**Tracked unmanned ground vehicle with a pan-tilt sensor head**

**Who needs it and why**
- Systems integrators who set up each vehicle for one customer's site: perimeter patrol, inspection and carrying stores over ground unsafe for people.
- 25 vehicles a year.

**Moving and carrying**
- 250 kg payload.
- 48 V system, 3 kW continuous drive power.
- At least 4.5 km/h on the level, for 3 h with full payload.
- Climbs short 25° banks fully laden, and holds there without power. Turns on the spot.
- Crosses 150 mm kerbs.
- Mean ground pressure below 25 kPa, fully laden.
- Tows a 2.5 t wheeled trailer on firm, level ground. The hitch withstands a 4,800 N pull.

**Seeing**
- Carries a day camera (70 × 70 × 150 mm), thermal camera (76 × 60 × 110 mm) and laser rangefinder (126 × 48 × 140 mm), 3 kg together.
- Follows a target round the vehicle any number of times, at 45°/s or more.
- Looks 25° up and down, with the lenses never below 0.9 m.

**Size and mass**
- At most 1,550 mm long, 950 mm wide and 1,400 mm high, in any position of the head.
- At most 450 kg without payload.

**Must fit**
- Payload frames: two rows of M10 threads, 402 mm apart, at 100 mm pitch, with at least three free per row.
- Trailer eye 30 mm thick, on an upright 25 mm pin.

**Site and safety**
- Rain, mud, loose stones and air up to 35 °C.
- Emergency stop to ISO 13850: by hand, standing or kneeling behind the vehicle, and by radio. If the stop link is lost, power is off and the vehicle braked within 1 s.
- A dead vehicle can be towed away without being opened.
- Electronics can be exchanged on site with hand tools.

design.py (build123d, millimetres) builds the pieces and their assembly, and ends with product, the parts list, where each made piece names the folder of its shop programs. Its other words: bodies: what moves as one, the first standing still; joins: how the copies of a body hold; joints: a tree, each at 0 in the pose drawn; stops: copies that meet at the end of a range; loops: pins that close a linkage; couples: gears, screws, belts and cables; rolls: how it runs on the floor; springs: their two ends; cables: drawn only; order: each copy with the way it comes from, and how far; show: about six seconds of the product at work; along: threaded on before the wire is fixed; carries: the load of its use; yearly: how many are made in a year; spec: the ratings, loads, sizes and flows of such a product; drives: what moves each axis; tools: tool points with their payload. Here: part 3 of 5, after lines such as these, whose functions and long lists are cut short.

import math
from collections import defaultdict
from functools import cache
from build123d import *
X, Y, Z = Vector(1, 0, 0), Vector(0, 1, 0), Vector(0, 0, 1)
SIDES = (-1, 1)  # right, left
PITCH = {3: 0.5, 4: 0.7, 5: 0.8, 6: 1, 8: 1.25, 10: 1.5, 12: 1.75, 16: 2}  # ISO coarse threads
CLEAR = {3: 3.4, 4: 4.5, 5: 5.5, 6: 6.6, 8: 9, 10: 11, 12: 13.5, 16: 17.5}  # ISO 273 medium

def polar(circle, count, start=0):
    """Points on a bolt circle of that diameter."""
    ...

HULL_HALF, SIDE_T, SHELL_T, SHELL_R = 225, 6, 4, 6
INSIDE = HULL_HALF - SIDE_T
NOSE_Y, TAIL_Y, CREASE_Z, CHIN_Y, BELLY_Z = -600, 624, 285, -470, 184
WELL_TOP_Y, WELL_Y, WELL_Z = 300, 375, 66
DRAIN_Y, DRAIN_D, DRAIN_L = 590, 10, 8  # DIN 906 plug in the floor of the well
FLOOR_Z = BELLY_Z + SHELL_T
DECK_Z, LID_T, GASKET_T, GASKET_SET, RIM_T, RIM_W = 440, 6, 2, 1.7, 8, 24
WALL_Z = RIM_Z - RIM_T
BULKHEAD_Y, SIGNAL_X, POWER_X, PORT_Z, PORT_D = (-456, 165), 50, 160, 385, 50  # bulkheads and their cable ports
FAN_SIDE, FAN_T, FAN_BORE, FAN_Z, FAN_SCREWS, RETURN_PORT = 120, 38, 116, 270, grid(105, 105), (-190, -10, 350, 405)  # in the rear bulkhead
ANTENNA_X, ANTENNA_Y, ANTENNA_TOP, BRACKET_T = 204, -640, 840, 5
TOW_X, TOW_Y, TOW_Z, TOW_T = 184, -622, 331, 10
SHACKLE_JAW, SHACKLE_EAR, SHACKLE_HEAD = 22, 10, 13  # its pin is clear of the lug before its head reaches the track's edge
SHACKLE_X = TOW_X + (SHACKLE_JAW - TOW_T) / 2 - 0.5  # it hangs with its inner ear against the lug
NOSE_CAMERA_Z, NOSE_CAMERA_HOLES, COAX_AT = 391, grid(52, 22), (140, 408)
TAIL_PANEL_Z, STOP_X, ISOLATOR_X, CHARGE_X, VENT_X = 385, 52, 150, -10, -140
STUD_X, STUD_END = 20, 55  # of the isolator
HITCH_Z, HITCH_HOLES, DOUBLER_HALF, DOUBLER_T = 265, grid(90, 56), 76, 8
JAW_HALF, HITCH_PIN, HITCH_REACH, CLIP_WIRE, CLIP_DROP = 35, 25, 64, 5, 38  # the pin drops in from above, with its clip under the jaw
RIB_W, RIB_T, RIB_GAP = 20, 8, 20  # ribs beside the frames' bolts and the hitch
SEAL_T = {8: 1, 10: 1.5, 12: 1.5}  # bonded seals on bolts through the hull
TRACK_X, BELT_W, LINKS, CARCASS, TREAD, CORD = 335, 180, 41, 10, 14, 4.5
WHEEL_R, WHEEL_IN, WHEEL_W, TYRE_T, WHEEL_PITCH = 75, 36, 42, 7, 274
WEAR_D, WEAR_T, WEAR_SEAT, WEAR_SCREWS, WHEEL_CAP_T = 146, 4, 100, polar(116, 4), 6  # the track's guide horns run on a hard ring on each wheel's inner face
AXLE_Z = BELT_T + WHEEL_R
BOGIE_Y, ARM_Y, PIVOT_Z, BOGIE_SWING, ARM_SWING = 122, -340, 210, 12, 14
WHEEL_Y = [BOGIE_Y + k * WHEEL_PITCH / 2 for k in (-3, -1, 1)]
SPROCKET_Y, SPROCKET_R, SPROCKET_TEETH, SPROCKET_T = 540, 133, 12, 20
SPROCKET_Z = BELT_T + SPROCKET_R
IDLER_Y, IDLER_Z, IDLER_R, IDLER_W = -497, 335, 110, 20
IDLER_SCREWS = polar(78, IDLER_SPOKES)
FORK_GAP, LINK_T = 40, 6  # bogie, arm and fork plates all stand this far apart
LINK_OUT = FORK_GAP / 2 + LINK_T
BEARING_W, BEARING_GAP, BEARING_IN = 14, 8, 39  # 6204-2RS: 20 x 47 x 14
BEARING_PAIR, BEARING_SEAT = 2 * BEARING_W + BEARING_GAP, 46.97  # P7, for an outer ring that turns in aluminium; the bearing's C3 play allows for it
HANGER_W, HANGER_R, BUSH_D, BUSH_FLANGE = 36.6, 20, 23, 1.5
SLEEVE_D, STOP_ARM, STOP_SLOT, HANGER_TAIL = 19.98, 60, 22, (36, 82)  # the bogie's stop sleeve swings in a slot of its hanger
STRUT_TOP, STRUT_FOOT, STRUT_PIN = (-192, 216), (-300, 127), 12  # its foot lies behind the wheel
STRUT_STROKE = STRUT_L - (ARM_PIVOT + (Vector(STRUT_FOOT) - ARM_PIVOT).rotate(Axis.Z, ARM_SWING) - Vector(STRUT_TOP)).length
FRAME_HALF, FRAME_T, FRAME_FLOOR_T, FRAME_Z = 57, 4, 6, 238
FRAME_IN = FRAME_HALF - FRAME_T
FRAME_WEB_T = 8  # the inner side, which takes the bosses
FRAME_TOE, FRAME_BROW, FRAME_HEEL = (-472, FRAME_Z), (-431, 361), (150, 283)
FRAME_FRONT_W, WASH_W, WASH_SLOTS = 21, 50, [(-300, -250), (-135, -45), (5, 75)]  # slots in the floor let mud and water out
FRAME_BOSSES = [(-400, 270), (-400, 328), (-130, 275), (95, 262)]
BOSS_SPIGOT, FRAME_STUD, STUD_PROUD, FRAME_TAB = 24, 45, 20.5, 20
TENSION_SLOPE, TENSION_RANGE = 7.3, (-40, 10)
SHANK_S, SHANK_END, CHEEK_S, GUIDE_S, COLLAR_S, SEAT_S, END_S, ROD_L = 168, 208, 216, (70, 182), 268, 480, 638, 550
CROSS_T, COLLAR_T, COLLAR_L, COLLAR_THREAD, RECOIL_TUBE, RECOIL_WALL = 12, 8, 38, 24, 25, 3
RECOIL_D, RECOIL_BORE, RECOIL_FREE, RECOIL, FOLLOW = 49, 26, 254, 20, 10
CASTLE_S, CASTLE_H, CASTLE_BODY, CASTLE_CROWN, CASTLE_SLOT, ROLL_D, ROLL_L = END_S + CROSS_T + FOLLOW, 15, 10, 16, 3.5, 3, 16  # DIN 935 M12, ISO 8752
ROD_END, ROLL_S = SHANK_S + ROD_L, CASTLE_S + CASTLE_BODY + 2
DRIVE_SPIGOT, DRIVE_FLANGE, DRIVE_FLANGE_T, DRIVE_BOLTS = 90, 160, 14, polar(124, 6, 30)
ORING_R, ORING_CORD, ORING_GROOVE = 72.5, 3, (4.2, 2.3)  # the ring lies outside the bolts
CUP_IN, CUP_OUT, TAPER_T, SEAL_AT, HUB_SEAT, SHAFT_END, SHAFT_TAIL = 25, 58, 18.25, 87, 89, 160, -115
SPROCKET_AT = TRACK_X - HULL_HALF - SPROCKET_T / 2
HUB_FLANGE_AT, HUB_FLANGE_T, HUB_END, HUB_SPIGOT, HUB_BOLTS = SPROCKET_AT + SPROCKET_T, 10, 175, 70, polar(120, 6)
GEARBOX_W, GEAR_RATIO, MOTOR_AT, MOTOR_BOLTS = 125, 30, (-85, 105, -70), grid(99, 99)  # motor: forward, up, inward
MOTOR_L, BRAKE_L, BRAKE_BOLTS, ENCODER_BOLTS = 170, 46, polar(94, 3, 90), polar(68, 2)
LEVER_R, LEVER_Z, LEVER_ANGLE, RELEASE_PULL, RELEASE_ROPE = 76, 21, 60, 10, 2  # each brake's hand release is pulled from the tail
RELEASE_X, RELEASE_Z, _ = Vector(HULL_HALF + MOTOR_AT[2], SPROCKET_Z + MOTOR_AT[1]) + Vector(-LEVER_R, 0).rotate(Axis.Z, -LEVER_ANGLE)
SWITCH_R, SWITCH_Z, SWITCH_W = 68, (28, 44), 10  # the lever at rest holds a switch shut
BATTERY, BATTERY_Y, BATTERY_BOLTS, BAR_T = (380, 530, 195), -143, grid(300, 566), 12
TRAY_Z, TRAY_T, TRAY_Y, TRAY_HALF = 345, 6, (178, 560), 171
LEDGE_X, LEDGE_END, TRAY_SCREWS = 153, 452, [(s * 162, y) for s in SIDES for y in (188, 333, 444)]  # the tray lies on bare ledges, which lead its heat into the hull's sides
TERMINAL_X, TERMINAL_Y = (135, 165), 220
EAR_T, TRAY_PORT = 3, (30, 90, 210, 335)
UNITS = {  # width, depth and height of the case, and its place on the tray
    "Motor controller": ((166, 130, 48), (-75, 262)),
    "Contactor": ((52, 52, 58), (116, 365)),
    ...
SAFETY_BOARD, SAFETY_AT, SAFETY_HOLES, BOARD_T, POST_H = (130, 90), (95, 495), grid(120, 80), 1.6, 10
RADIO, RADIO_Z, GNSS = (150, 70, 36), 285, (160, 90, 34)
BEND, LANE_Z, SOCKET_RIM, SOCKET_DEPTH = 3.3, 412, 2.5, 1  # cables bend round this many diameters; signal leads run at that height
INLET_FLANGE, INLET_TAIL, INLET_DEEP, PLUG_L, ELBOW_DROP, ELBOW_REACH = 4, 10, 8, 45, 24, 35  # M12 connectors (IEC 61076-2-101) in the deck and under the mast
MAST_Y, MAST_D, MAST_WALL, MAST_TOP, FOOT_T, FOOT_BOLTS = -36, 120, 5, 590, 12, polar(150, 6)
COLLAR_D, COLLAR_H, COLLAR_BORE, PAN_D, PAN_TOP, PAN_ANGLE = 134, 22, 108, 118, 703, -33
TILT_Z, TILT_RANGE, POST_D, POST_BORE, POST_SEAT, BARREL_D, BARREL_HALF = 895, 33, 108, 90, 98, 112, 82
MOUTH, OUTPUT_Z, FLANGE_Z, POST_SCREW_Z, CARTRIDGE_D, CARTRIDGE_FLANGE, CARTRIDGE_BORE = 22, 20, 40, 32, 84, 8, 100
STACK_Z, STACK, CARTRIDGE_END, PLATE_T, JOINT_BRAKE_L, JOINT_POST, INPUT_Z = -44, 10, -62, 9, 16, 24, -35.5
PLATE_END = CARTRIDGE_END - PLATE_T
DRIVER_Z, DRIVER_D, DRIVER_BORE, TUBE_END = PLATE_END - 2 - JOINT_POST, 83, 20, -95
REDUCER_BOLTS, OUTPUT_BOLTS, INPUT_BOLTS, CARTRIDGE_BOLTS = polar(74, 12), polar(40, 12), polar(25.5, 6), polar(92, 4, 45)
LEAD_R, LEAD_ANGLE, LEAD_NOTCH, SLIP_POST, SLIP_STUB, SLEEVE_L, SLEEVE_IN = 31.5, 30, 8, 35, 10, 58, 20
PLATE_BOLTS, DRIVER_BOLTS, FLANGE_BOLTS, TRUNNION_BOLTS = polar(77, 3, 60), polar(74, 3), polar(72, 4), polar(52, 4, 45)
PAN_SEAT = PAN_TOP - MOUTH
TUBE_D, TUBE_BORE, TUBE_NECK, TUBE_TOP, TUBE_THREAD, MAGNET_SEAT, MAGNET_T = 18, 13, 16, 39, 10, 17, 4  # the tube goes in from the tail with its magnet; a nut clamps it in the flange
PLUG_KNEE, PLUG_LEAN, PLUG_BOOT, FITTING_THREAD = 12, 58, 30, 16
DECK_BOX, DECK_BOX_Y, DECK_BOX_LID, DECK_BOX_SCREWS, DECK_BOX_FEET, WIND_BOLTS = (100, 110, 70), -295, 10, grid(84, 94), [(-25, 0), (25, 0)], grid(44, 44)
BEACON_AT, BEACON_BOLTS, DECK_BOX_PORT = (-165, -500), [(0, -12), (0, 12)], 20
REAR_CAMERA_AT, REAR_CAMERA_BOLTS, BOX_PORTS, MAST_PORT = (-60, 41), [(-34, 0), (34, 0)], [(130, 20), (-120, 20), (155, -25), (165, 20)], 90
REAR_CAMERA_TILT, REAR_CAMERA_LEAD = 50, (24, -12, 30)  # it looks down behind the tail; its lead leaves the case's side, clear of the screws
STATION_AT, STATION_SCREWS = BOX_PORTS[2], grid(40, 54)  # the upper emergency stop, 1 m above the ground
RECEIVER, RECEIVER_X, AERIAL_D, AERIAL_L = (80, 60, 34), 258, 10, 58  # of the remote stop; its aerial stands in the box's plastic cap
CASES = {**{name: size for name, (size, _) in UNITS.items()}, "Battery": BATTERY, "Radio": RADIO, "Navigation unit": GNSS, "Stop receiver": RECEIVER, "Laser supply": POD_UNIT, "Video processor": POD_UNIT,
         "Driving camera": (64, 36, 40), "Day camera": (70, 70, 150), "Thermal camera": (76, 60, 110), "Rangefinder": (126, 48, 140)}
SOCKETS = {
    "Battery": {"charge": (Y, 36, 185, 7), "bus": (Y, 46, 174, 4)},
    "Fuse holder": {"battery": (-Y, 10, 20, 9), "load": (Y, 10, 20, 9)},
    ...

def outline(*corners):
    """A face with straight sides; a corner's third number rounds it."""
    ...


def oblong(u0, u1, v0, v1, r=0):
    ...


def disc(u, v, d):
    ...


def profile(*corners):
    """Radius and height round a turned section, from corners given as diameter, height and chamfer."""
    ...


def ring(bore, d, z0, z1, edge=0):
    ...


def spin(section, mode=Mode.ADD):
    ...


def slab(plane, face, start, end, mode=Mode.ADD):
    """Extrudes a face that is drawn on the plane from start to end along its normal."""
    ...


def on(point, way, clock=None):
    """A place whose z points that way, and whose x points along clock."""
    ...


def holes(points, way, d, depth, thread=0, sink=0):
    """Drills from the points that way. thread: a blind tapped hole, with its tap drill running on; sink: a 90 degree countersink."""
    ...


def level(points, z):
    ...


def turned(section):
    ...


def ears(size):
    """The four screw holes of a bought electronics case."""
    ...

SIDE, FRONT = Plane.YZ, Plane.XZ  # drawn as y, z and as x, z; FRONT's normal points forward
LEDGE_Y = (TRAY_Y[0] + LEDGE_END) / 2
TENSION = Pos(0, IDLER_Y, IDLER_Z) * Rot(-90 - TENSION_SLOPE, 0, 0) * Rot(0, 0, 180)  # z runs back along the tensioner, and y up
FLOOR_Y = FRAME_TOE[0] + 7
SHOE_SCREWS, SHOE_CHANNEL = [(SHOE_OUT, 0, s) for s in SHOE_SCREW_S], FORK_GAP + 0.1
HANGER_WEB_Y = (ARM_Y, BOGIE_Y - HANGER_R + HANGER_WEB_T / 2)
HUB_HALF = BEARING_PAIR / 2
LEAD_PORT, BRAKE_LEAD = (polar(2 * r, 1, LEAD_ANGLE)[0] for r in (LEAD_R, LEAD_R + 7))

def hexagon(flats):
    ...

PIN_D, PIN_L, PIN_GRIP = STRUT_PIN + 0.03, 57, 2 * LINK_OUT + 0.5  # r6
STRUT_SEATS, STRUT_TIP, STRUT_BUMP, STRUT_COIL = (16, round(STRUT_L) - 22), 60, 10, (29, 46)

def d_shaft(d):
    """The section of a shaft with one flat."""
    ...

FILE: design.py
def make_drive_motor():  # z runs from the flange toward the tail
    with BuildPart() as case:
        spin(profile((19.4, -3), (79.96, -3, 0.5), (79.96, 0), (116, 0), (116, MOTOR_L, 2), (19.4, MOTOR_L), (19.4, MOTOR_L - 22), (61.4, MOTOR_L - 22), (61.4, 22), (19.4, 22)))
        slab(Plane.XY, oblong(-60, 60, -60, 60, 8) - disc(0, 0, 100), 0, 12)
        slab(Plane.XY, oblong(50, 72, -24, 24, 4), 95, 150)  # terminal box
        holes(level(MOTOR_BOLTS, 0), Z, CLEAR[8], 12)
        holes(level(BRAKE_BOLTS, MOTOR_L), -Z, 6, 14)
    return case.part


def make_drive_rotor():
    with BuildPart() as rotor:
        spin(profile((0, -4), (19, -4), (19, 22.5), (60, 22.5), (60, MOTOR_L - 22.5), (19, MOTOR_L - 22.5), (19, MOTOR_L + 1), (0, MOTOR_L + 1)))
        slab(Plane.XY, d_shaft(19), -43, MOTOR_L + 30)
        slab(Plane.XY, d_shaft(10), MOTOR_L, MOTOR_L + BRAKE_L + 20)
    return rotor.part


def make_drive_brake():
    with BuildPart() as brake:
        spin(profile((34, 0), (112, 0, 1), (112, BRAKE_L, 2), (34, BRAKE_L), (34, 14.3), (80, 14.3), (80, 5.7), (34, 5.7)))
        for s in SIDES:  # the hand release's pins
            slab(FRONT.rotated((0, 0, LEVER_ANGLE)), disc(0, LEVER_Z, 6), s * 55, s * 63)
        holes(level(BRAKE_BOLTS, 0), Z, CLEAR[6], BRAKE_L)
        holes(level(ENCODER_BOLTS, BRAKE_L), -Z, 4, 10)
    return brake.part


def make_brake_lever():  # a yoke that rocks about y, with its arm along x
    with BuildPart() as lever:
        slab(Plane.XY, (disc(0, 0, 124) - disc(0, 0, 116)) & oblong(-7, 70, -70, 70), -6, 6)
        slab(Plane.XY, oblong(60, LEVER_R + 6, -6, 6, 2), -3, 3)
        holes([(0, -70, 0)], Y, 6.1, 140)
        holes([(LEVER_R, 0, -3)], Z, RELEASE_ROPE + 0.4, 6)
    return lever.part


def make_release_switch():  # on the brake's rim, in front of the lever's arm; its plunger is drawn pressed in
    with BuildPart() as switch:
        slab(Plane.XY, oblong(50, SWITCH_R + 8, -SWITCH_W / 2, SWITCH_W / 2, 1) - disc(0, 0, 112), *SWITCH_Z)
        slab(Plane.XY, disc(SWITCH_R, 0, 4), LEVER_Z + 3, SWITCH_Z[0])
    return switch.part


RELEASE_STEM = -24  # the handle's inner end, from the tail plate's face


def make_release_guide():
    stop = RELEASE_STEM + 4 + RELEASE_PULL
    return turned(profile((2.4, -30), (12, -30, 0.6), (12, 0), (20, 0), (20, 8, 1.5), (6.1, 8), (6.1, stop), (8.4, stop), (8.4, RELEASE_STEM), (2.4, RELEASE_STEM)))


def make_release_handle():
    with BuildPart() as handle:
        spin(profile((0, RELEASE_STEM), (8, RELEASE_STEM), (8, RELEASE_STEM + 4), (6, RELEASE_STEM + 4), (6, 30), (0, 30)))
        slab(SIDE, disc(0, 32, 14), -30, 30)
    return handle.part


def make_brake_disc():
    with BuildPart() as rotor:
        spin(profile((0, 2), (32, 2), (32, 6), (78, 6), (78, 14), (32, 14), (32, 24), (0, 24)))
        slab(Plane.XY, d_shaft(19.02), 0, 24, Mode.SUBTRACT)
    return rotor.part


def make_encoder():
    with BuildPart() as case:
        spin(profile((16.4, 0), (78, 0), (78, 3), (56, 3), (56, 28, 2), (0, 28), (0, 22), (16.4, 22), (16.4, 12.3), (44, 12.3), (44, 9.7), (16.4, 9.7)))
        holes(level(ENCODER_BOLTS, 0), Z, CLEAR[4], 3)
    return case.part


def make_encoder_disc():
    with BuildPart() as hub:
        spin(profile((0, 2), (16, 2), (16, 10), (42, 10), (42, 12), (16, 12), (16, 18), (0, 18)))
        slab(Plane.XY, d_shaft(10.02), 0, 18, Mode.SUBTRACT)
    return hub.part


# ---- Bought: the joint cartridge's parts, in the cartridge's coordinates
def make_reducer_housing():
    with BuildPart() as case:
        spin(profile((24.9, -28.5), (64, -28.5, 0.8), (64, 0), (84, 0), (84, 7), (64, 7), (64, OUTPUT_Z - 1, 0.8), (54.9, OUTPUT_Z - 1), (54.9, 2), (24.9, 2)))
        holes(level(REDUCER_BOLTS, 0), Z, 3.5, 7)
    return case.part


def make_reducer_output():
    with BuildPart() as output:
        spin(profile((24.9, 2.3), (54, 2.3, 0.5), (54, OUTPUT_Z, 0.5), (24.9, OUTPUT_Z)))
        holes(level(OUTPUT_BOLTS, OUTPUT_Z), -Z, 3, 4.5)
    return output.part


def make_reducer_input():
    with BuildPart() as shaft:
        spin(profile((19, INPUT_Z), (32, INPUT_Z), (32, -28.9), (24, -28.9), (24, OUTPUT_Z + 1, 0.5), (19, OUTPUT_Z + 1)))
        holes(level(INPUT_BOLTS, INPUT_Z), Z, 3, 4.5)
    return shaft.part


def make_stator_stack():
    with BuildPart() as stack:
        spin(ring(51, 70, STACK_Z - STACK, STACK_Z))
        with Locations((0, 0, STACK_Z - STACK / 2)), PolarLocations(25.5, 18):
            Box(2.4, 1.2, STACK, mode=Mode.SUBTRACT)
    return stack.part


def make_stator_windings():
    with BuildPart() as windings:
        for z in (STACK_Z, STACK_Z - STACK - 5):
            spin(ring(53.6, 66, z, z + 5, 1.5))
    return windings.part


def make_joint_rotor():
    return turned(ring(40, 49.8, STACK_Z - STACK - 2, STACK_Z + 2))


def make_joint_brake():
    z = PLATE_END
    with BuildPart() as brake:
        spin(profile((46, z), (82, z), (82, z - 2), (58, z - 2), (58, z - JOINT_BRAKE_L, 1), (46, z - JOINT_BRAKE_L), (46, z - 6.3), (55, z - 6.3), (55, z - 2.7), (46, z - 2.7)))
        holes(level(DRIVER_BOLTS, z), -Z, CLEAR[3], 2)
        holes(level(PLATE_BOLTS + [LEAD_PORT], z), -Z, 6.5, 2)
    return brake.part


def make_joint_brake_disc():
    z = PLATE_END
    return turned(profile((40, z - 1), (45, z - 1), (45, z - 3), (54, z - 3), (54, z - 6), (45, z - 6), (45, z - 12), (40, z - 12)))


def make_magnet_ring():
    return turned(ring(MAGNET_SEAT + 0.05, 30, TUBE_END, TUBE_END + MAGNET_T))


SLIP_Z = DRIVER_Z - BOARD_T - SLIP_POST
SLIP_TOP = SLIP_Z + 12


def make_slip_ring():
    with BuildPart() as case:
        spin(profile((14.3, SLIP_Z), (82, SLIP_Z), (82, SLIP_Z - 2.5), (25, SLIP_Z - 2.5), (25, SLIP_Z - 42, 1), (0, SLIP_Z - 42), (0, SLIP_Z - 38), (14.3, SLIP_Z - 38)))
        holes(level(DRIVER_BOLTS, SLIP_Z), -Z, CLEAR[3], 2.5)
        holes(level(polar(50, 3, 60), SLIP_Z), -Z, 20, 2.5)
    return case.part


def make_slip_rotor():
    return turned(profile((0, SLIP_Z - 37.7), (13.95, SLIP_Z - 37.7, 0.5), (13.95, SLIP_Z), (SLIP_STUB, SLIP_Z), (SLIP_STUB, SLIP_TOP, 0.5), (0, SLIP_TOP)))


def make_tube_plug():
    bore = TUBE_BORE + 0.04
    return turned(profile((0, -10), (bore, -10, 1), (bore, 0), (TUBE_NECK, 0), (TUBE_NECK, 2, 0.5), (0, 2)))


# ---- Bought: sensors, electronics and fittings
def socket_of(unit, name):
    """Point, way and cable of a socket, in the unit's coordinates."""
    (way, u, v, d), (w, deep, h) = SOCKETS[unit][name], CASES[unit]
    return Vector((way.X * w / 2, u, v) if way.X else (u, way.Y * deep / 2, v) if way.Y else (u, v, way.Z * h)), way, d


def sockets(unit):
    for point, way, d in (socket_of(unit, name) for name in SOCKETS[unit]):
        slab(Plane(point, z_dir=way), disc(0, 0, d + 5), -2, SOCKET_RIM)
        holes([point + way * SOCKET_RIM], -way, d + 0.4, SOCKET_RIM + SOCKET_DEPTH)


def make_case(unit, base=EAR_T, hole=CLEAR[4]):
    """An electronics case on a base with four screw ears; the tall ones are ribbed on top."""
    w, d, h = size = CASES[unit]
    with BuildPart() as case:
        slab(Plane.XY, oblong(-w / 2 - 13, w / 2 + 13, -d / 2, d / 2, 3), 0, base)
        slab(Plane.XY, oblong(-w / 2, w / 2, -d / 2, d / 2, 4), 0, h)
        if h > 40:
            with Locations((0, 0, h)), GridLocations(12, 0, int(w / 12) - 1, 1):
                Box(6, d - 16, 8, mode=Mode.SUBTRACT)
        holes(level(ears(size), 0), Z, hole, base)
        sockets(unit)
    return case.part


def make_stop_receiver():
    case = make_case("Stop receiver", 9, 4)
    with BuildPart() as receiver:
        add(case)
        slab(FRONT, disc(0, RECEIVER[2] - AERIAL_D, AERIAL_D), RECEIVER[1] / 2, RECEIVER[1] / 2 + AERIAL_L)
    return receiver.part


def make_battery():
    w, d, h = BATTERY
    with BuildPart() as pack:
        slab(Plane.XY, oblong(-w / 2, w / 2, -d / 2 - 30, d / 2 + 30, 6), 0, 4)
        slab(Plane.XY, oblong(-w / 2, w / 2, -d / 2, d / 2, 10), 0, h)
        slab(Plane.XY, oblong(110, w / 2, d / 2 - 70, d / 2), h - 30, h, Mode.SUBTRACT)  # terminal well
        for x in TERMINAL_X:
            slab(Plane.XY, disc(x, TERMINAL_Y, 18), h - 30, h - 18)
        for s in SIDES:  # grips
            slab(Plane.XY, oblong(-60, 60, s * 190 - 15, s * 190 + 15, 10), h - 25, h, Mode.SUBTRACT)
        holes(level(BATTERY_BOLTS, 0), Z, CLEAR[8], 4)
        sockets("Battery")
    return pack.part


def make_fan():  # frame, hub and blades as one piece
    half = FAN_SIDE / 2
    with BuildPart() as fan:
        slab(Plane.XY, oblong(-half, half, -half, half, 6) - disc(0, 0, FAN_BORE), 0, FAN_T)
        spin(ring(0, 54, 3, FAN_T))
        with Locations((0, 0, FAN_T - 2)), PolarLocations(42, 4, start_angle=45):
            Box(36, 5, 4)
        with Locations((0, 0, 17)), PolarLocations(40, 5):
            Box(28, 32, 1.5, rotation=(40, 0, 0))
        holes(level(FAN_SCREWS, 0), Z, 4.3, FAN_T)
    return fan.part


STATION_H, STATION_LID = 53, 3


def make_stop_station():  # base and lid as one piece
    with BuildPart() as box:
        slab(Plane.XY, oblong(-34, 34, -34, 34, 5), 0, STATION_H)
        fillet(box.edges().group_by(Axis.Z)[-1], 2)
        holes(level(STATION_SCREWS, STATION_H), -Z, 8.4, STATION_H - 5)
        holes(level(STATION_SCREWS, 0), Z, CLEAR[4], 5)
        holes([(0, 0, STATION_H)], -Z, 22.3, STATION_LID)
        holes([(0, 0, STATION_H - STATION_LID)], -Z, 32, STATION_H - 2 * STATION_LID)
    return box.part


STOP_HEAD = [(30, 0), (30, 11), (18, 11), (18, 20), (40, 20), (40, 32), (28, 39)]


def make_station_button():  # with the nut that clamps it in the lid
    return turned(profile((0, -STATION_LID - 6), (29, -STATION_LID - 6), (29, -STATION_LID), (22, -STATION_LID), (22, 0), *STOP_HEAD, (0, STOP_HEAD[-1][1])))


def make_panel_fitting(d, deep, *front):
    """A fitting with a threaded barrel behind the panel's face, z = 0, and this outline in front of it."""
    return turned(profile((0, -deep), (d - 3, -deep), (d - 3, -16), (d, -16), (d, 0), *front, (0, front[-1][1])))


def make_housing_vent():
    return turned(profile((0, -7), (5, -7, 0.5), (5, 0), (12, 0), (12, 6, 1.5), (0, 6)))


def make_isolator():  # z = 0 is the panel's inner face
    with BuildPart() as switch:
        slab(Plane.XY, oblong(-32, 32, -25, 25, 6), 15 - STUD_END, 0)
        spin(profile((0, 0), (22, 0), (22, 16, 0.8), (10, 16), (10, 26), (0, 26)))
        for s in SIDES:
            slab(Plane.XY, disc(s * STUD_X, 0, 14), -STUD_END, 0)
    return switch.part


def make_isolator_key():
    with BuildPart() as key:
        spin(profile((0, 26), (10, 26), (10, 16.5), (20, 16.5), (20, 30), (0, 30)))
        slab(Plane.XY, oblong(-26, 26, -5, 5, 4), 27, 40)
    return key.part


def make_gland(d, thread):
    with BuildPart() as gland:
        spin(profile((6.1, -thread), (d, -thread, 0.6), (d, 0), (d + 3, 0), (d + 3, 18), (d - 1, 23), (6.1, 23)))
        slab(Plane.XY, hexagon(d + 4) - disc(0, 0, d), 0, 4)
    return gland.part


def make_plug():
    with BuildPart() as elbow:
        spin(profile((0, -FITTING_THREAD), (12, -FITTING_THREAD, 0.6), (12, 0), (20, 0, 1), (20, PLUG_KNEE + 8, 3), (0, PLUG_KNEE + 8)))
        add(Pos(0, 0, PLUG_KNEE) * Rot(0, PLUG_LEAN, 0) * Solid.make_cone(7, 4.5, PLUG_BOOT))
    return elbow.part


def make_socket():
    return turned(profile((0, -FITTING_THREAD), (12, -FITTING_THREAD, 0.6), (12, 0), (20, 0), (20, 7, 1.5), (0, 7)))


def make_inlet():  # its contacts are left out
    with BuildPart() as inlet:
        spin(profile((0, -INLET_TAIL), (16, -INLET_TAIL, 0.6), (16, 0), (0, 0)))
        slab(Plane.XY, hexagon(18), 0, INLET_FLANGE)
        holes([(0, 0, INLET_FLANGE)], -Z, 12, INLET_DEEP + 1)
    return inlet.part


def coupling():
    """The screw and the knurled ring of an M12 plug; z = 0 is its socket's face."""
    return [(0, -INLET_DEEP), (12, -INLET_DEEP, 0.5), (12, 0), (15, 0), (15, 12), (13.5, 12)]


def make_deck_plug():
    return turned(profile(*coupling(), (13.5, PLUG_L - 14), (9, PLUG_L), (0, PLUG_L)))


def make_mast_plug():  # its cable leaves along x
    with BuildPart() as elbow:
        spin(profile(*coupling(), (13.5, ELBOW_DROP + 7, 2), (0, ELBOW_DROP + 7)))
        slab(SIDE, disc(0, ELBOW_DROP, 10), 0, ELBOW_REACH)
    return elbow.part


def make_grommet(hole, bore, wall, lip):
    return turned(profile((bore, -2), (lip, -2, 0.6), (lip, 0), (hole, 0), (hole, wall), (lip, wall), (lip, wall + 2, 0.6), (bore, wall + 2)))


def make_antenna_base():
    with BuildPart() as base:
        spin(profile((0, -36), (8, -36), (15, -30), (15, -18), (16, -18), (16, 0), (21, 0), (21, 20, 1), (16, 20), (16, 34, 0.8), (0, 34)))
        slab(Plane.XY, hexagon(22), 0, 6)
    return base.part


def make_antenna():
    top = ANTENNA_TOP - DECK_Z - BRACKET_T
    return turned(profile((16, 20), (19, 20), (19, 44), (17, 48), (17, 90), (20, 94), (20, top, 3), (0, top), (0, 35), (16, 35)))


def make_shackle_bow():  # hangs from its pin, which lies along x
    half, drop = (SHACKLE_JAW + SHACKLE_EAR) / 2, 42
    with BuildPart() as bow:
        with BuildLine(Plane.XZ):
            Line((-half, 0), (-half, -drop))
            ThreePointArc((-half, -drop), (0, -drop - half), (half, -drop))
            Line((half, -drop), (half, 0))
        with BuildSketch(Plane((-half, 0, 0))):
            Circle(4.5)
        sweep()
        for s in SIDES:
            slab(SIDE, disc(0, 0, 21), s * half - SHACKLE_EAR / 2, s * half + SHACKLE_EAR / 2)
        holes([(-30, 0, 0)], X, 10, 60)
    return bow.part


SHACKLE_HALF = SHACKLE_JAW / 2 + SHACKLE_EAR


def make_shackle_pin():
    end = SHACKLE_HALF + SHACKLE_HEAD
    with BuildPart() as pin:
        spin(profile((0, -SHACKLE_HALF), (10, -SHACKLE_HALF, 1), (10, SHACKLE_HALF), (15, SHACKLE_HALF), (15, SHACKLE_HALF + 2), (0, SHACKLE_HALF + 2)))
        slab(SIDE, oblong(-6.5, 6.5, SHACKLE_HALF, end, 5), -2.5, 2.5)
        holes([(-3, 0, end - 6)], X, 4, 6)
    return pin.part


def make_hitch():  # z points rearward, and y up
    with BuildPart() as hitch:
        slab(Plane.XY, oblong(-62, 62, -45, 45, 10), 0, 14)
        for s in SIDES:
            slab(FRONT, outline((-28, 10), (28, 10), (28, 92, 27), (-28, 92, 27)), s * (JAW_HALF - 14), s * JAW_HALF)
        holes([(0, JAW_HALF, HITCH_REACH)], -Y, HITCH_PIN + 0.5, 2 * JAW_HALF)
        holes(level(HITCH_HOLES, 0), Z, CLEAR[12], 14)
    return hitch.part


def make_hitch_pin():  # z = 0 is the middle of the jaw
    tip = JAW_HALF - 90
    with BuildPart() as pin:
        spin(profile((0, tip), (HITCH_PIN, tip, 4), (HITCH_PIN, JAW_HALF), (36, JAW_HALF), (36, JAW_HALF + 21, 2), (0, JAW_HALF + 21)))
        holes([(-HITCH_PIN / 2, 0, -CLIP_DROP)], X, CLIP_WIRE + 0.5, HITCH_PIN)
    return pin.part

def make_hitch_clip():  # its straight leg lies along x, through the pin
    grip, loop, bend, y = (HITCH_PIN + CLIP_WIRE) / 2, 12, 10, 16
    x = math.sqrt((grip + bend) ** 2 - y ** 2)
    back, f, g = -x - math.sqrt((bend + loop) ** 2 - (y - loop) ** 2), loop / (loop + bend), grip / (grip + bend)
    with BuildPart() as clip:
        with BuildLine():
            wire = Line((40, 0), (back, 0))
            for end in ((back - f * (x + back), loop + f * (y - loop)), (-g * x, g * y), (g * x, g * y), (x + 0.77 * bend, y - 0.64 * bend)):
                wire = TangentArc(wire @ 1, end, tangent=wire % 1)
        with BuildSketch(SIDE.offset(40)):
            Circle(CLIP_WIRE / 2)
        sweep()
    return clip.part


def make_camera(unit, lens, bolts, d=4, frame=None):
    """A camera whose face lies on z = 0, with its body behind and its lens barrels in front: x, diameter, length."""
    w, h, deep = CASES[unit]
    with BuildPart() as camera:
        slab(Plane.XY, oblong(-w / 2, w / 2, -h / 2, h / 2, 5), -deep, 0)
        if frame:
            slab(Plane.XY, frame, 0, lens[0][2] - 2)
        for x, across, length in lens:
            slab(Plane.XY, disc(x, 0, across), 0, length)
            holes([(x, 0, length)], -Z, across - 5, 4)
        holes(level(bolts, 0), -Z, d, 12)
        sockets(unit)
    return camera.part


def make_lens(d):
    with BuildPart() as lens:
        with BuildSketch(Plane.XZ):
            with BuildLine():
                Polyline((0, 3.5), (0, 0), (d / 2, 0), (d / 2, 2))
                RadiusArc((d / 2, 2), (0, 3.5), -(d * d / 4 + 2.25) / 3)
            make_face()
        revolve(axis=Axis.Z)
    return lens.part


def make_rear_camera():  # z points rearward, and y up
    case = Plane(Pos(0, 0, 32) * Rot(REAR_CAMERA_TILT, 0, 0))
    with BuildPart() as camera:
        slab(Plane.XY, oblong(-42, 42, -12, 12, 4), 0, 3)
        slab(Plane.XY, oblong(-10, 10, -10, 10), 3, 32)
        slab(case, oblong(-24, 24, -20, 20, 5), -18, 18)
        slab(case, oblong(-16, 16, -12, 12, 3), 16, 18, Mode.SUBTRACT)
        holes(level(REAR_CAMERA_BOLTS, 0), Z, CLEAR[5], 3)
    return camera.part


def make_puck():
    return turned(profile((0, 0), (86, 0), (86, 6), (74, 14), (40, 17), (0, 17)))


def make_wind_sensor():
    with BuildPart() as sensor:
        slab(Plane.XY, oblong(-28, 28, -28, 28, 4), 0, 4)
        spin(profile((0, 0), (44, 0), (44, 22), (52, 26), (52, 32), (20, 36), (20, 62), (0, 62)))
        for u, v in polar(42, 4):
            slab(Plane.XY, disc(u, v, 7), 30, 76)
        spin(profile((0, 74), (54, 74), (54, 82), (36, 90), (0, 90)))
        holes(level(WIND_BOLTS, 0), Z, CLEAR[4], 4)
    return sensor.part


def make_beacon():
    with BuildPart() as beacon:
        slab(Plane.XY, oblong(-12, 12, -18, 18, 4), 0, 4)
        slab(Plane.XY, oblong(-12, 12, -7, 7, 3), 0, 20)
        holes(level(BEACON_BOLTS, 0), Z, CLEAR[4], 4)
    return beacon.part


# ---- Where every copy goes, what it moves with, and the order of work
PLACES, BODIES = defaultdict(list), defaultdict(list, hull=[])
JOINS, JOINTS, STOPS, LOOPS, COUPLES, SPRINGS, DRIVES, ORDER = [], [], [], [], [], [], [], []
HOME = Location()
PAN_BASE = Pos(0, MAST_Y, PAN_SEAT)
HEAD = Pos(0, MAST_Y, TILT_Z) * Rot(0, 0, PAN_ANGLE)
TILT_BASE = HEAD * on((BARREL_HALF - MOUTH, 0, 0), X)


def spot(place, point=(0, 0, 0)):
    return [round(v, 4) for v in (place * Pos(Vector(point))).position]


def heading(place, way=Z):
    return [round(v, 5) for v in (place * Pos(Vector(way))).position - place.position]


def copy(piece, place, body):
    PLACES[piece].append(place)
    BODIES[body].append(f"{piece}-{len(PLACES[piece])}")
    return BODIES[body][-1]


def put(steps, piece, places, body="hull", come=Z, travel=60):
    """Puts in copies of a piece, each from the way come in its own coordinates. Gives their names, or the one name."""
    names, ways = [], defaultdict(list)
    for place in places if isinstance(places, list) else [places]:
        names.append(copy(piece, place, body))
        ways[tuple(heading(place, come))].append(names[-1])
    steps += [{"put": same, "from": list(way), "travel": travel} for way, same in ways.items()]
    return names if isinstance(places, list) else names[0]


def put_unit(steps, parts, place, come=Z, travel=60):
    """Puts in the parts of one bought unit together: piece and body of each."""
    names = [copy(piece, place, body) for piece, body in parts]
    steps.append({"put": names, "from": heading(place, come), "travel": travel})
    return names


def put_group(steps, name, own_steps, **way):
    steps += [{"group": name, "steps": own_steps}, {"put": ["@" + name], **({"from": way["come"], "travel": way["travel"]} if "come" in way else way)}]


def fasten(steps, piece, place, points, way, body="hull", travel=40):
    """Screws, nuts or washers that sit on these points of the place and come from that way."""
    return put(steps, piece, [place * on(point, way) for point in points], body, travel=travel)


def seal_and_fasten(steps, piece, d, place, points, way, travel=40):
    """Bolts or nuts on bonded seals, where a hole goes through the hull."""
    fasten(steps, f"Bonded seal M{d}", place, points, way, travel=travel)
    fasten(steps, piece, place, [Vector(point) + way * SEAL_T[d] for point in points], way, travel=travel)


def join(kind, one, *others):
    JOINS.extend([one, other, kind] for other in others)


def hinge(name, parent, place, axis=Z, moves=None, **more):
    JOINTS.append({"name": name, "type": "hinge", "on": parent, "moves": moves or name, "at": spot(place), "axis": heading(place, axis), **more})


def bearing(steps, size, place, inner, outer, come=Z):
    return put_unit(steps, [(f"Bearing {size} inner ring", inner), (f"Bearing {size} outer ring", outer)], place, come, 30)


def weld_hull():
    belly = put(ORDER, "Belly plate", HOME)
    nose = put(ORDER, "Nose plate", HOME, come=-Y)
    bars = put(ORDER, "Battery bar", [Pos(0, BATTERY_Y + v, FLOOR_Z) for _, v in BATTERY_BOLTS[:2]])
    doubler = put(ORDER, "Hitch doubler", on((0, TAIL_Y - SHELL_T, HITCH_Z), -Y))
    sides = [put(ORDER, "Hull side", Pos(s * (HULL_HALF - SIDE_T / 2) - SIDE_T / 2, 0, 0), come=X * s) for s in SIDES]
    bulkheads = [put(ORDER, name, Pos(0, y, 0), travel=260) for name, y in zip(("Front bulkhead", "Bulkhead"), BULKHEAD_Y)]
    ledges = [put(ORDER, "Tray ledge", on((0, LEDGE_Y, TRAY_Z - LINK_T / 2), Z * s, X * s), come=Z * s, travel=120) for s in SIDES]
    stations = sorted({y + RIB_GAP + RIB_T / 2 for y, _ in FRAME_BOSSES})
    ribs = [put(ORDER, "Side rib", [Pos(s * INSIDE, y, 0) * Rot(0, 0, 90 * s) for y in stations], come=Y, travel=15) for s in SIDES]
    tail = put(ORDER, "Tail rib", [Pos(s * (DOUBLER_HALF + RIB_T / 2), TAIL_Y - SHELL_T, 0) * Rot(0, 0, 180) for s in SIDES], come=Y, travel=30)
    rim = put(ORDER, "Deck rim", Pos(0, 0, WALL_Z))
    tow = put(ORDER, "Tow lug", [Pos(s * TOW_X, 0, 0) for s in SIDES], come=-Y)
    # MIG fillet welds, and one butt weld across the floor
    join("weld", belly, nose, bars[1], doubler, bulkheads[1], rim, *tail)
    join("weld", nose, bars[0], bulkheads[0], rim, *tow)
    for side, ledge, own in zip(sides, ledges, ribs):
        join("weld", side, belly, nose, rim, *bulkheads, ledge, *own)


def fit_drive(s, side):
    """Motor, brake, encoder and gearbox inside the hull; bearing housing, shaft and sprocket outside."""
    axle, shaft, rotor = on((s * HULL_HALF, SPROCKET_Y, SPROCKET_Z), X * s), f"{side} sprocket", f"{side} motor"
    ahead, up, inward = MOTOR_AT
    motor = on((s * (HULL_HALF + inward), SPROCKET_Y + ahead, SPROCKET_Z + up), -Y, X * -s)
    brake, encoder = motor * Pos(0, 0, MOTOR_L), motor * Pos(0, 0, MOTOR_L + BRAKE_L)
    clock, lever = Rot(0, 0, -2 * LEVER_ANGLE * (s > 0)), brake * Pos(0, 0, LEVER_Z) * Rot(0, 0, -s * LEVER_ANGLE)  # both levers point up and inward
    steps = []
    gears = [copy(f"{side.title()} gearbox", axle, "hull"), copy("Gearbox output", axle, shaft), copy("Gearbox input", motor, rotor)]
    steps.append({"put": gears})
    case, turning = put_unit(steps, [("Drive motor", "hull"), ("Drive motor rotor", rotor)], motor)
    fasten(steps, "Cap screw M8x25", motor, level(MOTOR_BOLTS, 12), Z)
    parts = [copy("Drive brake", brake * clock, "hull"), copy("Drive brake disc", brake, rotor), copy("Brake lever", lever, f"{side} brake lever"), copy("Release switch", lever * Pos(0, 0, -LEVER_Z), "hull")]
    steps.append({"put": parts, "from": heading(brake), "travel": 80})
    fasten(steps, "Cap screw M6x55", brake, level(BRAKE_BOLTS, BRAKE_L), Z, travel=70)
    steps.append({"put": [copy("Motor encoder", encoder * clock, "hull"), copy("Motor encoder disc", encoder, rotor)], "from": heading(encoder), "travel": 60})
    fasten(steps, "Cap screw M4x10", encoder * clock, level(ENCODER_BOLTS, 3), Z)
    put_group(ORDER, f"{side} drive", steps, path=[[0, -22, 0], [s * (LEDGE_X - INSIDE - 6), 0, 0], [0, 0, 380]])
    steps = []
    housing = put(steps, "Drive housing", axle)
    cups = [put_unit(steps, [("Taper bearing cup", "hull"), ("Taper bearing cone", shaft)], axle * on((0, 0, z), way)) for z, way in ((CUP_IN, -Z), (CUP_OUT, Z))]
    seal = put(steps, "Shaft seal 50x72", axle * on((0, 0, SEAL_AT), -Z), come=-Z)
    spindle = put(steps, "Drive shaft", axle, shaft, travel=220)
    put(steps, "Locknut KM7", axle * on((0, 0, CUP_IN - TAPER_T), -Z), shaft, travel=140)
    keys = [put(steps, name, axle, shaft, X, 30) for name in ("Key 8x7x70", "Key 10x8x50")]
    put(steps, "Housing O-ring", axle * Pos(0, 0, ORING_GROOVE[1] - ORING_CORD / 2), come=-Z, travel=140)
    put_group(ORDER, f"{side} bearing housing", steps, come=heading(axle), travel=140)
    seal_and_fasten(ORDER, "Bolt M10x35", 10, axle, level(DRIVE_BOLTS, DRIVE_FLANGE_T), Z)
    steps = []
    hub = put(steps, "Sprocket hub", axle, shaft)
    sprocket = put(steps, "Sprocket", axle * Pos(0, 0, SPROCKET_AT), shaft, -Z)
    fasten(steps, "Bolt M10x25", axle, level(HUB_BOLTS, HUB_FLANGE_AT + HUB_FLANGE_T), Z, shaft)
    put_group(ORDER, f"{side} hub", steps, come=heading(axle), travel=90)
    fasten(ORDER, "Heavy washer M16", axle, [(0, 0, SHAFT_END + 1)], Z, shaft)
    fasten(ORDER, "Bolt M16x35", axle, [(0, 0, SHAFT_END + 6)], Z, shaft, 60)
    join("press", housing, seal, *(cup for cup, _ in cups))
    join("press", spindle, *keys, *(cone for _, cone in cups))  # the keys are tight in P9 keyways, drawn at their nominal width
    hinge(shaft, "hull", Pos(s * TRACK_X, SPROCKET_Y, SPROCKET_Z), X)
    hinge(rotor, "hull", motor)
    COUPLES.append({"follows": rotor, "drive": shaft, "ratio": GEAR_RATIO, "between": [gears[2], gears[1]], "unit": True})
    # 1.5 kW at 3000 rpm is 4.8 N m, 12 at peak; through 30:1 at 92% that gives 130 N m, 330 at peak, and 100 rpm or 5.2 km/h.
    # Both tracks pull 1.9 kN for as long as the battery lasts, and 4.8 at peak. Fully laden, a turn on the spot (2.8 kN) and a 30 degree
    # slope (3.6 kN) are short-time duty, which the motors' thermistors limit; the brakes hold 5.2 kN
    DRIVES.append({"joint": shaft, "by": [case, turning], "rated": 130, "peak": 330, "speed": 600, "brake": True})
    return sprocket


def fit_release(s, side):
    """A handle on the tail frees that side's brake for towing. The lever's first millimetre opens the stop loop, so nothing drives until both are home."""
    place, lever, pull = on((s * RELEASE_X, TAIL_Y, RELEASE_Z), Y), f"{side} brake lever", f"{side} brake release"
    guide, handle = put_unit(ORDER, [("Release guide", "hull"), ("Release handle", pull)], place)
    ORDER.append({"put": [copy("Panel nut M12", place * on((0, 0, -SHELL_T), -Z), "hull")], "path": [[0, -35, 0], [0, 0, 130]]})
    rate = math.degrees(1 / LEVER_R)
    hinge(lever, "hull", PLACES["Brake lever"][s > 0], Y, range=[0, rate * RELEASE_PULL])
    JOINTS.append({"name": pull, "type": "slide", "on": "hull", "moves": pull, "at": spot(place), "axis": heading(place), "range": [0, RELEASE_PULL], "holds_by": "hand"})
    STOPS.extend({"joint": pull, "at": at, "between": [handle, guide]} for at in (0, RELEASE_PULL))
    COUPLES.append({"follows": lever, "drive": pull, "ratio": rate, "cable": True})


def bearing_pair(steps, start, wheel, hub, axle):
    """Two sealed 6204 bearings and their spacer, pressed into a hub from both ends."""
    _, first = bearing(steps, 6204, start, axle, wheel, -Z)
    put(steps, "Bearing spacer", start * Pos(0, 0, BEARING_W), axle)
    _, second = bearing(steps, 6204, start * Pos(0, 0, BEARING_W + BEARING_GAP), axle, wheel)
    join("press", hub, first, second)


def cross_bolt(steps, place, s, bolt, nut, body):
    """A bolt through a pair of link plates, with its head to the outside."""
    fasten(steps, bolt, place, [(s * LINK_OUT, 0, 0)], X * s, body, 80)
    fasten(steps, nut, place, [(-s * LINK_OUT, 0, 0)], X * -s, body, 25)


def pin_strut(steps, place, s, body, plates):
    """A pin pressed through a pair of link plates, with its head to the outside; the strut's eye turns on it."""
    pin = put(steps, "Strut pin", place * on((s * LINK_OUT, 0, 0), X * s), body, travel=80)
    join("press", pin, *plates)
    fasten(steps, "Shim ring 12x18x0.5", place, [(-s * LINK_OUT, 0, 0)], X * -s, body, 25)
    join("snap", pin, *fasten(steps, "Circlip", place, [(s * (LINK_OUT - PIN_GRIP), 0, 0)], X * -s, body, 25))


def fit_track(s, side, sprocket):
    track, steps = Pos(s * TRACK_X, 0, 0), []
    slide = track * TENSION
    fork, screw, bogie, arm, idler = (f"{side} {part}" for part in ("fork", "tension screw", "bogie", "arm", "idler"))
    # The frame: MIG welded, with a gauge bar through its guides; the bosses' faces and threads and all pivot holes are machined afterwards
    def station(at, k=s):
        return slide * Pos(0, 0, at + CROSS_T / 2) * Rot(0, 180 * (k < 0), 0)

    inner = put(steps, "Frame web", track * Pos(-s * (FRAME_IN + FRAME_WEB_T / 2), 0, 0))
    bosses = put(steps, "Frame boss", [on((s * HULL_HALF, y, z), X * s) for y, z in FRAME_BOSSES], come=-Z)
    across = [put(steps, name, station(at), come=-X) for name, at in (("Fork guide", GUIDE_S[1]), ("Spring seat", SEAT_S), ("Frame end", END_S))]
    tube = put(steps, "Recoil stop", slide, come=-Z, travel=20)
    join("weld", across[1], tube)
    outer = put(steps, "Frame side", track * Pos(s * (FRAME_HALF - FRAME_T / 2), 0, 0), come=X * s)
    floor = put(steps, "Frame floor", track * Pos(0, FLOOR_Y, FRAME_Z), come=-Z)
    guides = put(steps, "Cheek guide", [station(GUIDE_S[0], k) for k in (s, -s)], come=Y, travel=120)
    webs = put(steps, "Hanger web", [track * Pos(0, y, FRAME_Z + FRAME_FLOOR_T) for y in HANGER_WEB_Y], travel=120)
    edge = lambda a, b, x: track * on((x, *a), (0, a[1] - b[1], b[0] - a[0]), X)
    top = put(steps, "Frame top", edge(FRAME_BROW, FRAME_HEEL, 0) * Pos(0, 5, -FRAME_T))
    fronts = put(steps, "Frame front", [edge(FRAME_TOE, FRAME_BROW, k * (FRAME_IN - FRAME_FRONT_W / 2)) * Pos(0, 1, 0) for k in (-s, s)])
    pivots = [track * Pos(0, y, PIVOT_Z) for y in (ARM_Y, BOGIE_Y)]
    hangers = [put(steps, name, pivot * on((0, 0, 0), X), come=-Y) for name, pivot in zip(("Pivot hanger", "Bogie hanger"), pivots)]
    lugs = put(steps, "Strut lug", [track * Pos(k * (LINK_OUT - LINK_T / 2), *STRUT_TOP) for k in SIDES], come=-Z)
    join("weld", inner, *bosses, *across, *webs, guides[0], floor, top, fronts[0])
    join("weld", outer, *across, *webs, guides[1], floor, top, fronts[1])
    join("weld", floor, *hangers, *lugs, *webs, across[2])
    fasten(steps, "Frame stud", HOME, [(s * (HULL_HALF - STUD_PROUD), y, z) for y, z in FRAME_BOSSES], X * -s)
    # The tensioner
    own = []
    rod = put(own, "Tension rod", slide, screw)
    collar = put(own, "Spring collar", slide * Pos(0, 0, COLLAR_S), screw, -Z, 170)
    fasten(own, "Thin nut M12", slide, [(0, 0, COLLAR_S)], -Z, screw, 120)
    spring = put(own, "Recoil spring", slide * Pos(0, 0, COLLAR_S + COLLAR_T), travel=460)
    put_group(steps, f"{side} tension rod", own, come=heading(slide, -Z), travel=700)
    # The nut draws the spring in while the collar's friction holds the rod; once pinned, it is the head by which the rod is turned
    nut = put(steps, "Castle nut M12", slide * Pos(0, 0, CASTLE_S) * Rot(0, 0, 90), screw, travel=70)
    join("press", rod, put(steps, "Spring pin 3x16", slide * on((s * ROLL_L / 2, 0, ROLL_S), X * s, Z), screw, travel=30))
    own, wheel = [], []
    shank = put(own, "Fork shank", slide, fork)
    cheeks = [put(own, "Fork cheek", slide * Pos(k * (LINK_OUT - LINK_T / 2), 0, 0), fork, X * k) for k in (s, -s)]
    join("weld", shank, *cheeks)
    for place in (slide, slide * Rot(0, 0, 180)):
        put(own, "Guide shoe", place, fork, X)
        fasten(own, "Sunk screw M4x12", place, SHOE_SCREWS, X, fork)
    centre = track * on((0, IDLER_Y, IDLER_Z), X)
    hub = put(wheel, "Idler hub", centre, idler)
    disc_name = put(wheel, "Idler", centre, idler)
    fasten(wheel, "Sunk screw M6x16", centre, level(IDLER_SCREWS, -HUB_HALF), -Z, idler)
    bearing_pair(wheel, centre * Pos(0, 0, -HUB_HALF), idler, hub, fork)
    put(wheel, "Pivot sleeve", centre, fork)
    put(wheel, "Shim ring 20x28x2", [centre * on((0, 0, k * HUB_HALF), Z * k) for k in SIDES], fork)
    put_group(own, f"{side} idler wheel", wheel, come=heading(slide, -Z), travel=140)
    cross_bolt(own, track * Pos(0, IDLER_Y, IDLER_Z), s, "Bolt M12x70", "Lock nut M12", fork)
    put_group(steps, f"{side} idler fork", own, come=heading(slide, -Z), travel=340)
    JOINTS.append({"name": f"{side} tensioner", "type": "slide", "on": "hull", "moves": fork, "at": spot(slide), "axis": heading(slide, -Z), "range": list(TENSION_RANGE)})
    # The rod turns to set the track, and floats on the spring between its nut and the recoil stop. The fork floats with it, but follows only the turn here
    JOINTS.append({"name": screw, "type": "turn-slide", "on": "hull", "moves": screw, "at": spot(slide, (0, 0, END_S)), "axis": heading(slide), "holds_by": [collar, spring],
                   "range": {"slide": [-FOLLOW, RECOIL], "turn": [round(360 * mm / PITCH[12]) for mm in TENSION_RANGE]}})
    STOPS.extend({"joint": f"{screw}.slide", "at": at, "between": pair} for at, pair in ((-FOLLOW, [nut, across[2]]), (RECOIL, [collar, tube])))
    hinge(idler, fork, centre)
    COUPLES.append({"follows": f"{side} tensioner", "drive": f"{screw}.turn", "ratio": PITCH[12] / 360, "between": [shank, rod]})
    STOPS.append({"joint": f"{side} tensioner", "at": TENSION_RANGE[0], "between": [cheeks[0], guides[0]]})
    SPRINGS.append({"copy": spring, "from": [screw, spot(slide, (0, 0, COLLAR_S + COLLAR_T))], "to": ["hull", spot(slide, (0, 0, SEAT_S))]})
    # Strut, swing arm and bogie
    strut = track * on((0, *STRUT_TOP), (0, STRUT_FOOT[0] - STRUT_TOP[0], STRUT_FOOT[1] - STRUT_TOP[1]), X)
    parts = [copy("Strut body", strut, f"{side} strut"), copy("Strut rod", strut, f"{side} strut rod"), copy("Strut spring", strut * Pos(0, 0, STRUT_SEATS[0]), f"{side} strut")]
    steps.append({"put": parts, "from": [0, 1, -1], "travel": 110})
    pin_strut(steps, track * Pos(0, *STRUT_TOP), s, "hull", lugs)
    plates = {}
    for body, plate, pivot, hanger, stations in ((arm, "Arm plate", pivots[0], hangers[0], WHEEL_Y[:1]), (bogie, "Bogie plate", pivots[1], hangers[1], WHEEL_Y[1:])):
        join("press", hanger, *put(steps, "Pivot bush", [pivot * on((k * HANGER_W / 2, 0, 0), X * -k) for k in SIDES], come=-Z))
        bolts = [pivot] + [pivot * Pos(0, 0, -STOP_ARM)] * (body == bogie)
        sleeves = put(steps, "Pivot sleeve", [place * on((0, 0, 0), X) for place in bolts], body)
        first = put(steps, plate, pivot * Pos(LINK_T / 2 - LINK_OUT, 0, 0), body, -X)
        put(steps, "Wheel axle", [track * on((0, y, AXLE_Z), X) for y in stations], body, travel=120)
        plates[body] = first, put(steps, plate, pivot * Pos(LINK_OUT - LINK_T / 2, 0, 0), body, X)
        for place in bolts:
            cross_bolt(steps, place, s, "Bolt M12x70", "Lock nut M12", body)
    pin_strut(steps, track * Pos(0, *STRUT_FOOT), s, arm, plates[arm])
    hinge(arm, "hull", pivots[0], X, range=[0, ARM_SWING])
    hinge(bogie, "hull", pivots[1], X, range=[-BOGIE_SWING, BOGIE_SWING], holds_by="load")
    hinge(f"{side} strut", "hull", strut, X)
    JOINTS.append({"name": f"{side} strut rod", "type": "slide", "on": f"{side} strut", "moves": f"{side} strut rod", "at": spot(strut), "axis": heading(strut, -Z), "range": [0, STRUT_STROKE]})
    LOOPS.append({"between": [f"{side} strut rod", arm], "at": spot(track, (0, *STRUT_FOOT)), "axis": [1, 0, 0]})
    SPRINGS.append({"copy": parts[2], "from": [f"{side} strut", spot(strut, (0, 0, STRUT_SEATS[0]))], "to": [f"{side} strut rod", spot(strut, (0, 0, STRUT_SEATS[1]))]})
    STOPS.append({"joint": arm, "at": ARM_SWING, "between": parts[:2]})
    STOPS.extend({"joint": bogie, "at": k * BOGIE_SWING, "between": [sleeves[1], hangers[1]]} for k in SIDES)
    # Road wheels, in pairs
    tyres = {}
    for number, y in enumerate(WHEEL_Y, 1):
        for k in SIDES:
            carrier, name, axle = arm if number == 1 else bogie, f"{side} {'outer' if k == s else 'inner'} wheel {number}", track * on((0, y, AXLE_Z), X * k)
            put(steps, "Wheel spacer", axle * Pos(0, 0, LINK_OUT), carrier)
            own = []
            hub = put(own, "Road wheel", axle * Pos(0, 0, WHEEL_IN), name)
            tyres[name] = put(own, "Tyre", axle * Pos(0, 0, WHEEL_IN), name)
            join("overmould", hub, tyres[name])
            put(own, "Wear ring", axle * Pos(0, 0, WHEEL_IN), name, -Z)
            fasten(own, "Sunk screw M4x12", axle, level(WEAR_SCREWS, WHEEL_IN), -Z, name)
            bearing_pair(own, axle * Pos(0, 0, BEARING_IN), name, hub, carrier)
            put_group(steps, name, own, come=heading(axle), travel=60)
            fasten(steps, "Wheel cap", axle, [(0, 0, BEARING_IN + BEARING_PAIR)], Z, carrier)
            fasten(steps, "Bolt M12x25", axle, [(0, 0, BEARING_IN + BEARING_PAIR + WHEEL_CAP_T)], Z, carrier)
            hinge(name, carrier, axle * Pos(0, 0, WHEEL_IN + WHEEL_W / 2), Z * k)
    put_group(ORDER, f"{side} track frame", steps, come=[s, 0, 0], travel=250)
    seal_and_fasten(ORDER, "Nut M12", 12, HOME, [(s * INSIDE, y, z) for y, z in FRAME_BOSSES], X * -s, 200)
    # The track is an endless belt, levered on with the idler drawn back. It runs round and drapes over its wheels, but stands here with the hull
    belt = copy("Rubber track", track, "hull")
    ORDER.append({"put": [belt], "in_place": "wound"})
    for name, wheel in {idler: disc_name, **tyres}.items():
        COUPLES.append({"follows": name, "drive": f"{side} sprocket", "between": [wheel, sprocket], "belt": belt})


def fit_nose_and_tail():
    camera = on((0, NOSE_Y + SHELL_T, NOSE_CAMERA_Z), -Y)
    ORDER.append({"put": [copy("Driving camera", camera, "hull"), copy("Driving camera lens", camera, "hull")], "path": [[0, 30, 0], [0, 0, 80]]})
    fasten(ORDER, "Button screw M5x12", camera, level(NOSE_CAMERA_HOLES, SHELL_T), Z)
    for s in SIDES:
        join("snap", "Nose plate-1", put(ORDER, "Coax grommet", on((s * COAX_AT[0], NOSE_Y, COAX_AT[1]), Y), come=-Z))
        name, pin = f"{'right' if s < 0 else 'left'} shackle", on((s * SHACKLE_X, TOW_Y, TOW_Z), Z, X * s)
        put(ORDER, "Shackle bow", pin, name, Y * -s)
        put(ORDER, "Shackle pin", pin * on((0, 0, 0), X), name)
        hinge(name, "hull", pin, X, slack=True)
    fasten(ORDER, "Drain plug", HOME, [(0, DRAIN_Y, WELL_Z)], -Z)
    for k, x in ((0, SIGNAL_X), (1, SIGNAL_X), (1, POWER_X)):
        join("snap", "Bulkhead-1" if k else "Front bulkhead-1", put(ORDER, "Bulkhead grommet", on((x, BULKHEAD_Y[k], PORT_Z), Y), come=-Z if k else Z))
    for release in zip(SIDES, ("right", "left")):
        fit_release(*release)
    isolator = on((ISOLATOR_X, TAIL_Y - SHELL_T, TAIL_PANEL_Z), Y)
    body = put(ORDER, "Isolator", isolator, come=-Z, travel=50)
    fasten(ORDER, "Panel nut M22", isolator, [(0, 0, SHELL_T)], Z)
    join("press", body, put(ORDER, "Isolator key", isolator))  # the key is a bayonet, and turns the switch by a quarter
    for piece, x in (("Stop button", STOP_X), ("Charge socket", CHARGE_X), ("Breather", VENT_X)):
        put(ORDER, piece, on((x, TAIL_Y, TAIL_PANEL_Z), Y), travel=80)
        fasten(ORDER, "Panel nut M22", HOME, [(x, TAIL_Y - SHELL_T, TAIL_PANEL_Z)], -Y, travel=70)
    hitch, pin = on((0, TAIL_Y, HITCH_Z), Y, -X), Pos(0, TAIL_Y + HITCH_REACH, HITCH_Z)
    put(ORDER, "Hitch", hitch)
    fasten(ORDER, "Bolt M12x45", hitch, level(HITCH_HOLES, 14), Z, travel=90)
    seal_and_fasten(ORDER, "Lock nut M12", 12, hitch, level(HITCH_HOLES, -SHELL_T - DOUBLER_T), -Z)
    join("snap", put(ORDER, "Hitch pin", pin, "hitch pin", travel=100), put(ORDER, "Hitch clip", pin * Pos(0, 0, -CLIP_DROP), "hitch pin", -X))
    hinge("hitch pin", "hull", pin, slack=True)


def fit_electrics():
    radio, fan = on((0, BULKHEAD_Y[0], RADIO_Z), -Y), on((0, BULKHEAD_Y[1] + SHELL_T, FAN_Z), Y)
    put(ORDER, "Radio", radio, come=Y, travel=200)
    fasten(ORDER, "Cap screw M4x8", radio, level(ears(RADIO), EAR_T), Z, travel=20)
    # The fan blows aft between the motors and round the tray, and spreads their heat over the whole hull: 19 W/K. The usual
    # 250 W of loss warm the air by 13 K; the 750 W at full rating warm it by 27 K before the battery is flat
    put(ORDER, "Fan", fan, travel=20)
    fasten(ORDER, "Cap screw M4x45", fan, level(FAN_SCREWS, FAN_T), Z, travel=50)
    battery = Pos(0, BATTERY_Y, FLOOR_Z + BAR_T)
    put(ORDER, "Battery", battery, travel=260)
    fasten(ORDER, "Cap screw M8x12", battery, level(BATTERY_BOLTS, 4), Z, travel=250)


def fit_tray():
    """The wired tray goes in through the hatch, and every screw on it lies under the opening."""
    steps, top = [], TRAY_Z + TRAY_T
    put(steps, "Electronics tray", Pos(0, 0, TRAY_Z))
    for name, (size, at) in UNITS.items():
        put(steps, name, Pos(*at, top))
        fasten(steps, "Cap screw M4x8", Pos(*at, top), level(ears(size), EAR_T), Z, travel=70)
    board = Pos(*SAFETY_AT, top)
    fasten(steps, "Standoff M3x10", board, level(SAFETY_HOLES, 0), Z)
    put(steps, "Safety board", board * Pos(0, 0, POST_H))
    fasten(steps, "Cap screw M3x6", board, level(SAFETY_HOLES, POST_H + BOARD_T), Z)
    put_group(ORDER, "tray", steps, come=[0, 0, 1], travel=130)
    fasten(ORDER, "Button screw M6x12", HOME, level(TRAY_SCREWS, top), Z, travel=100)
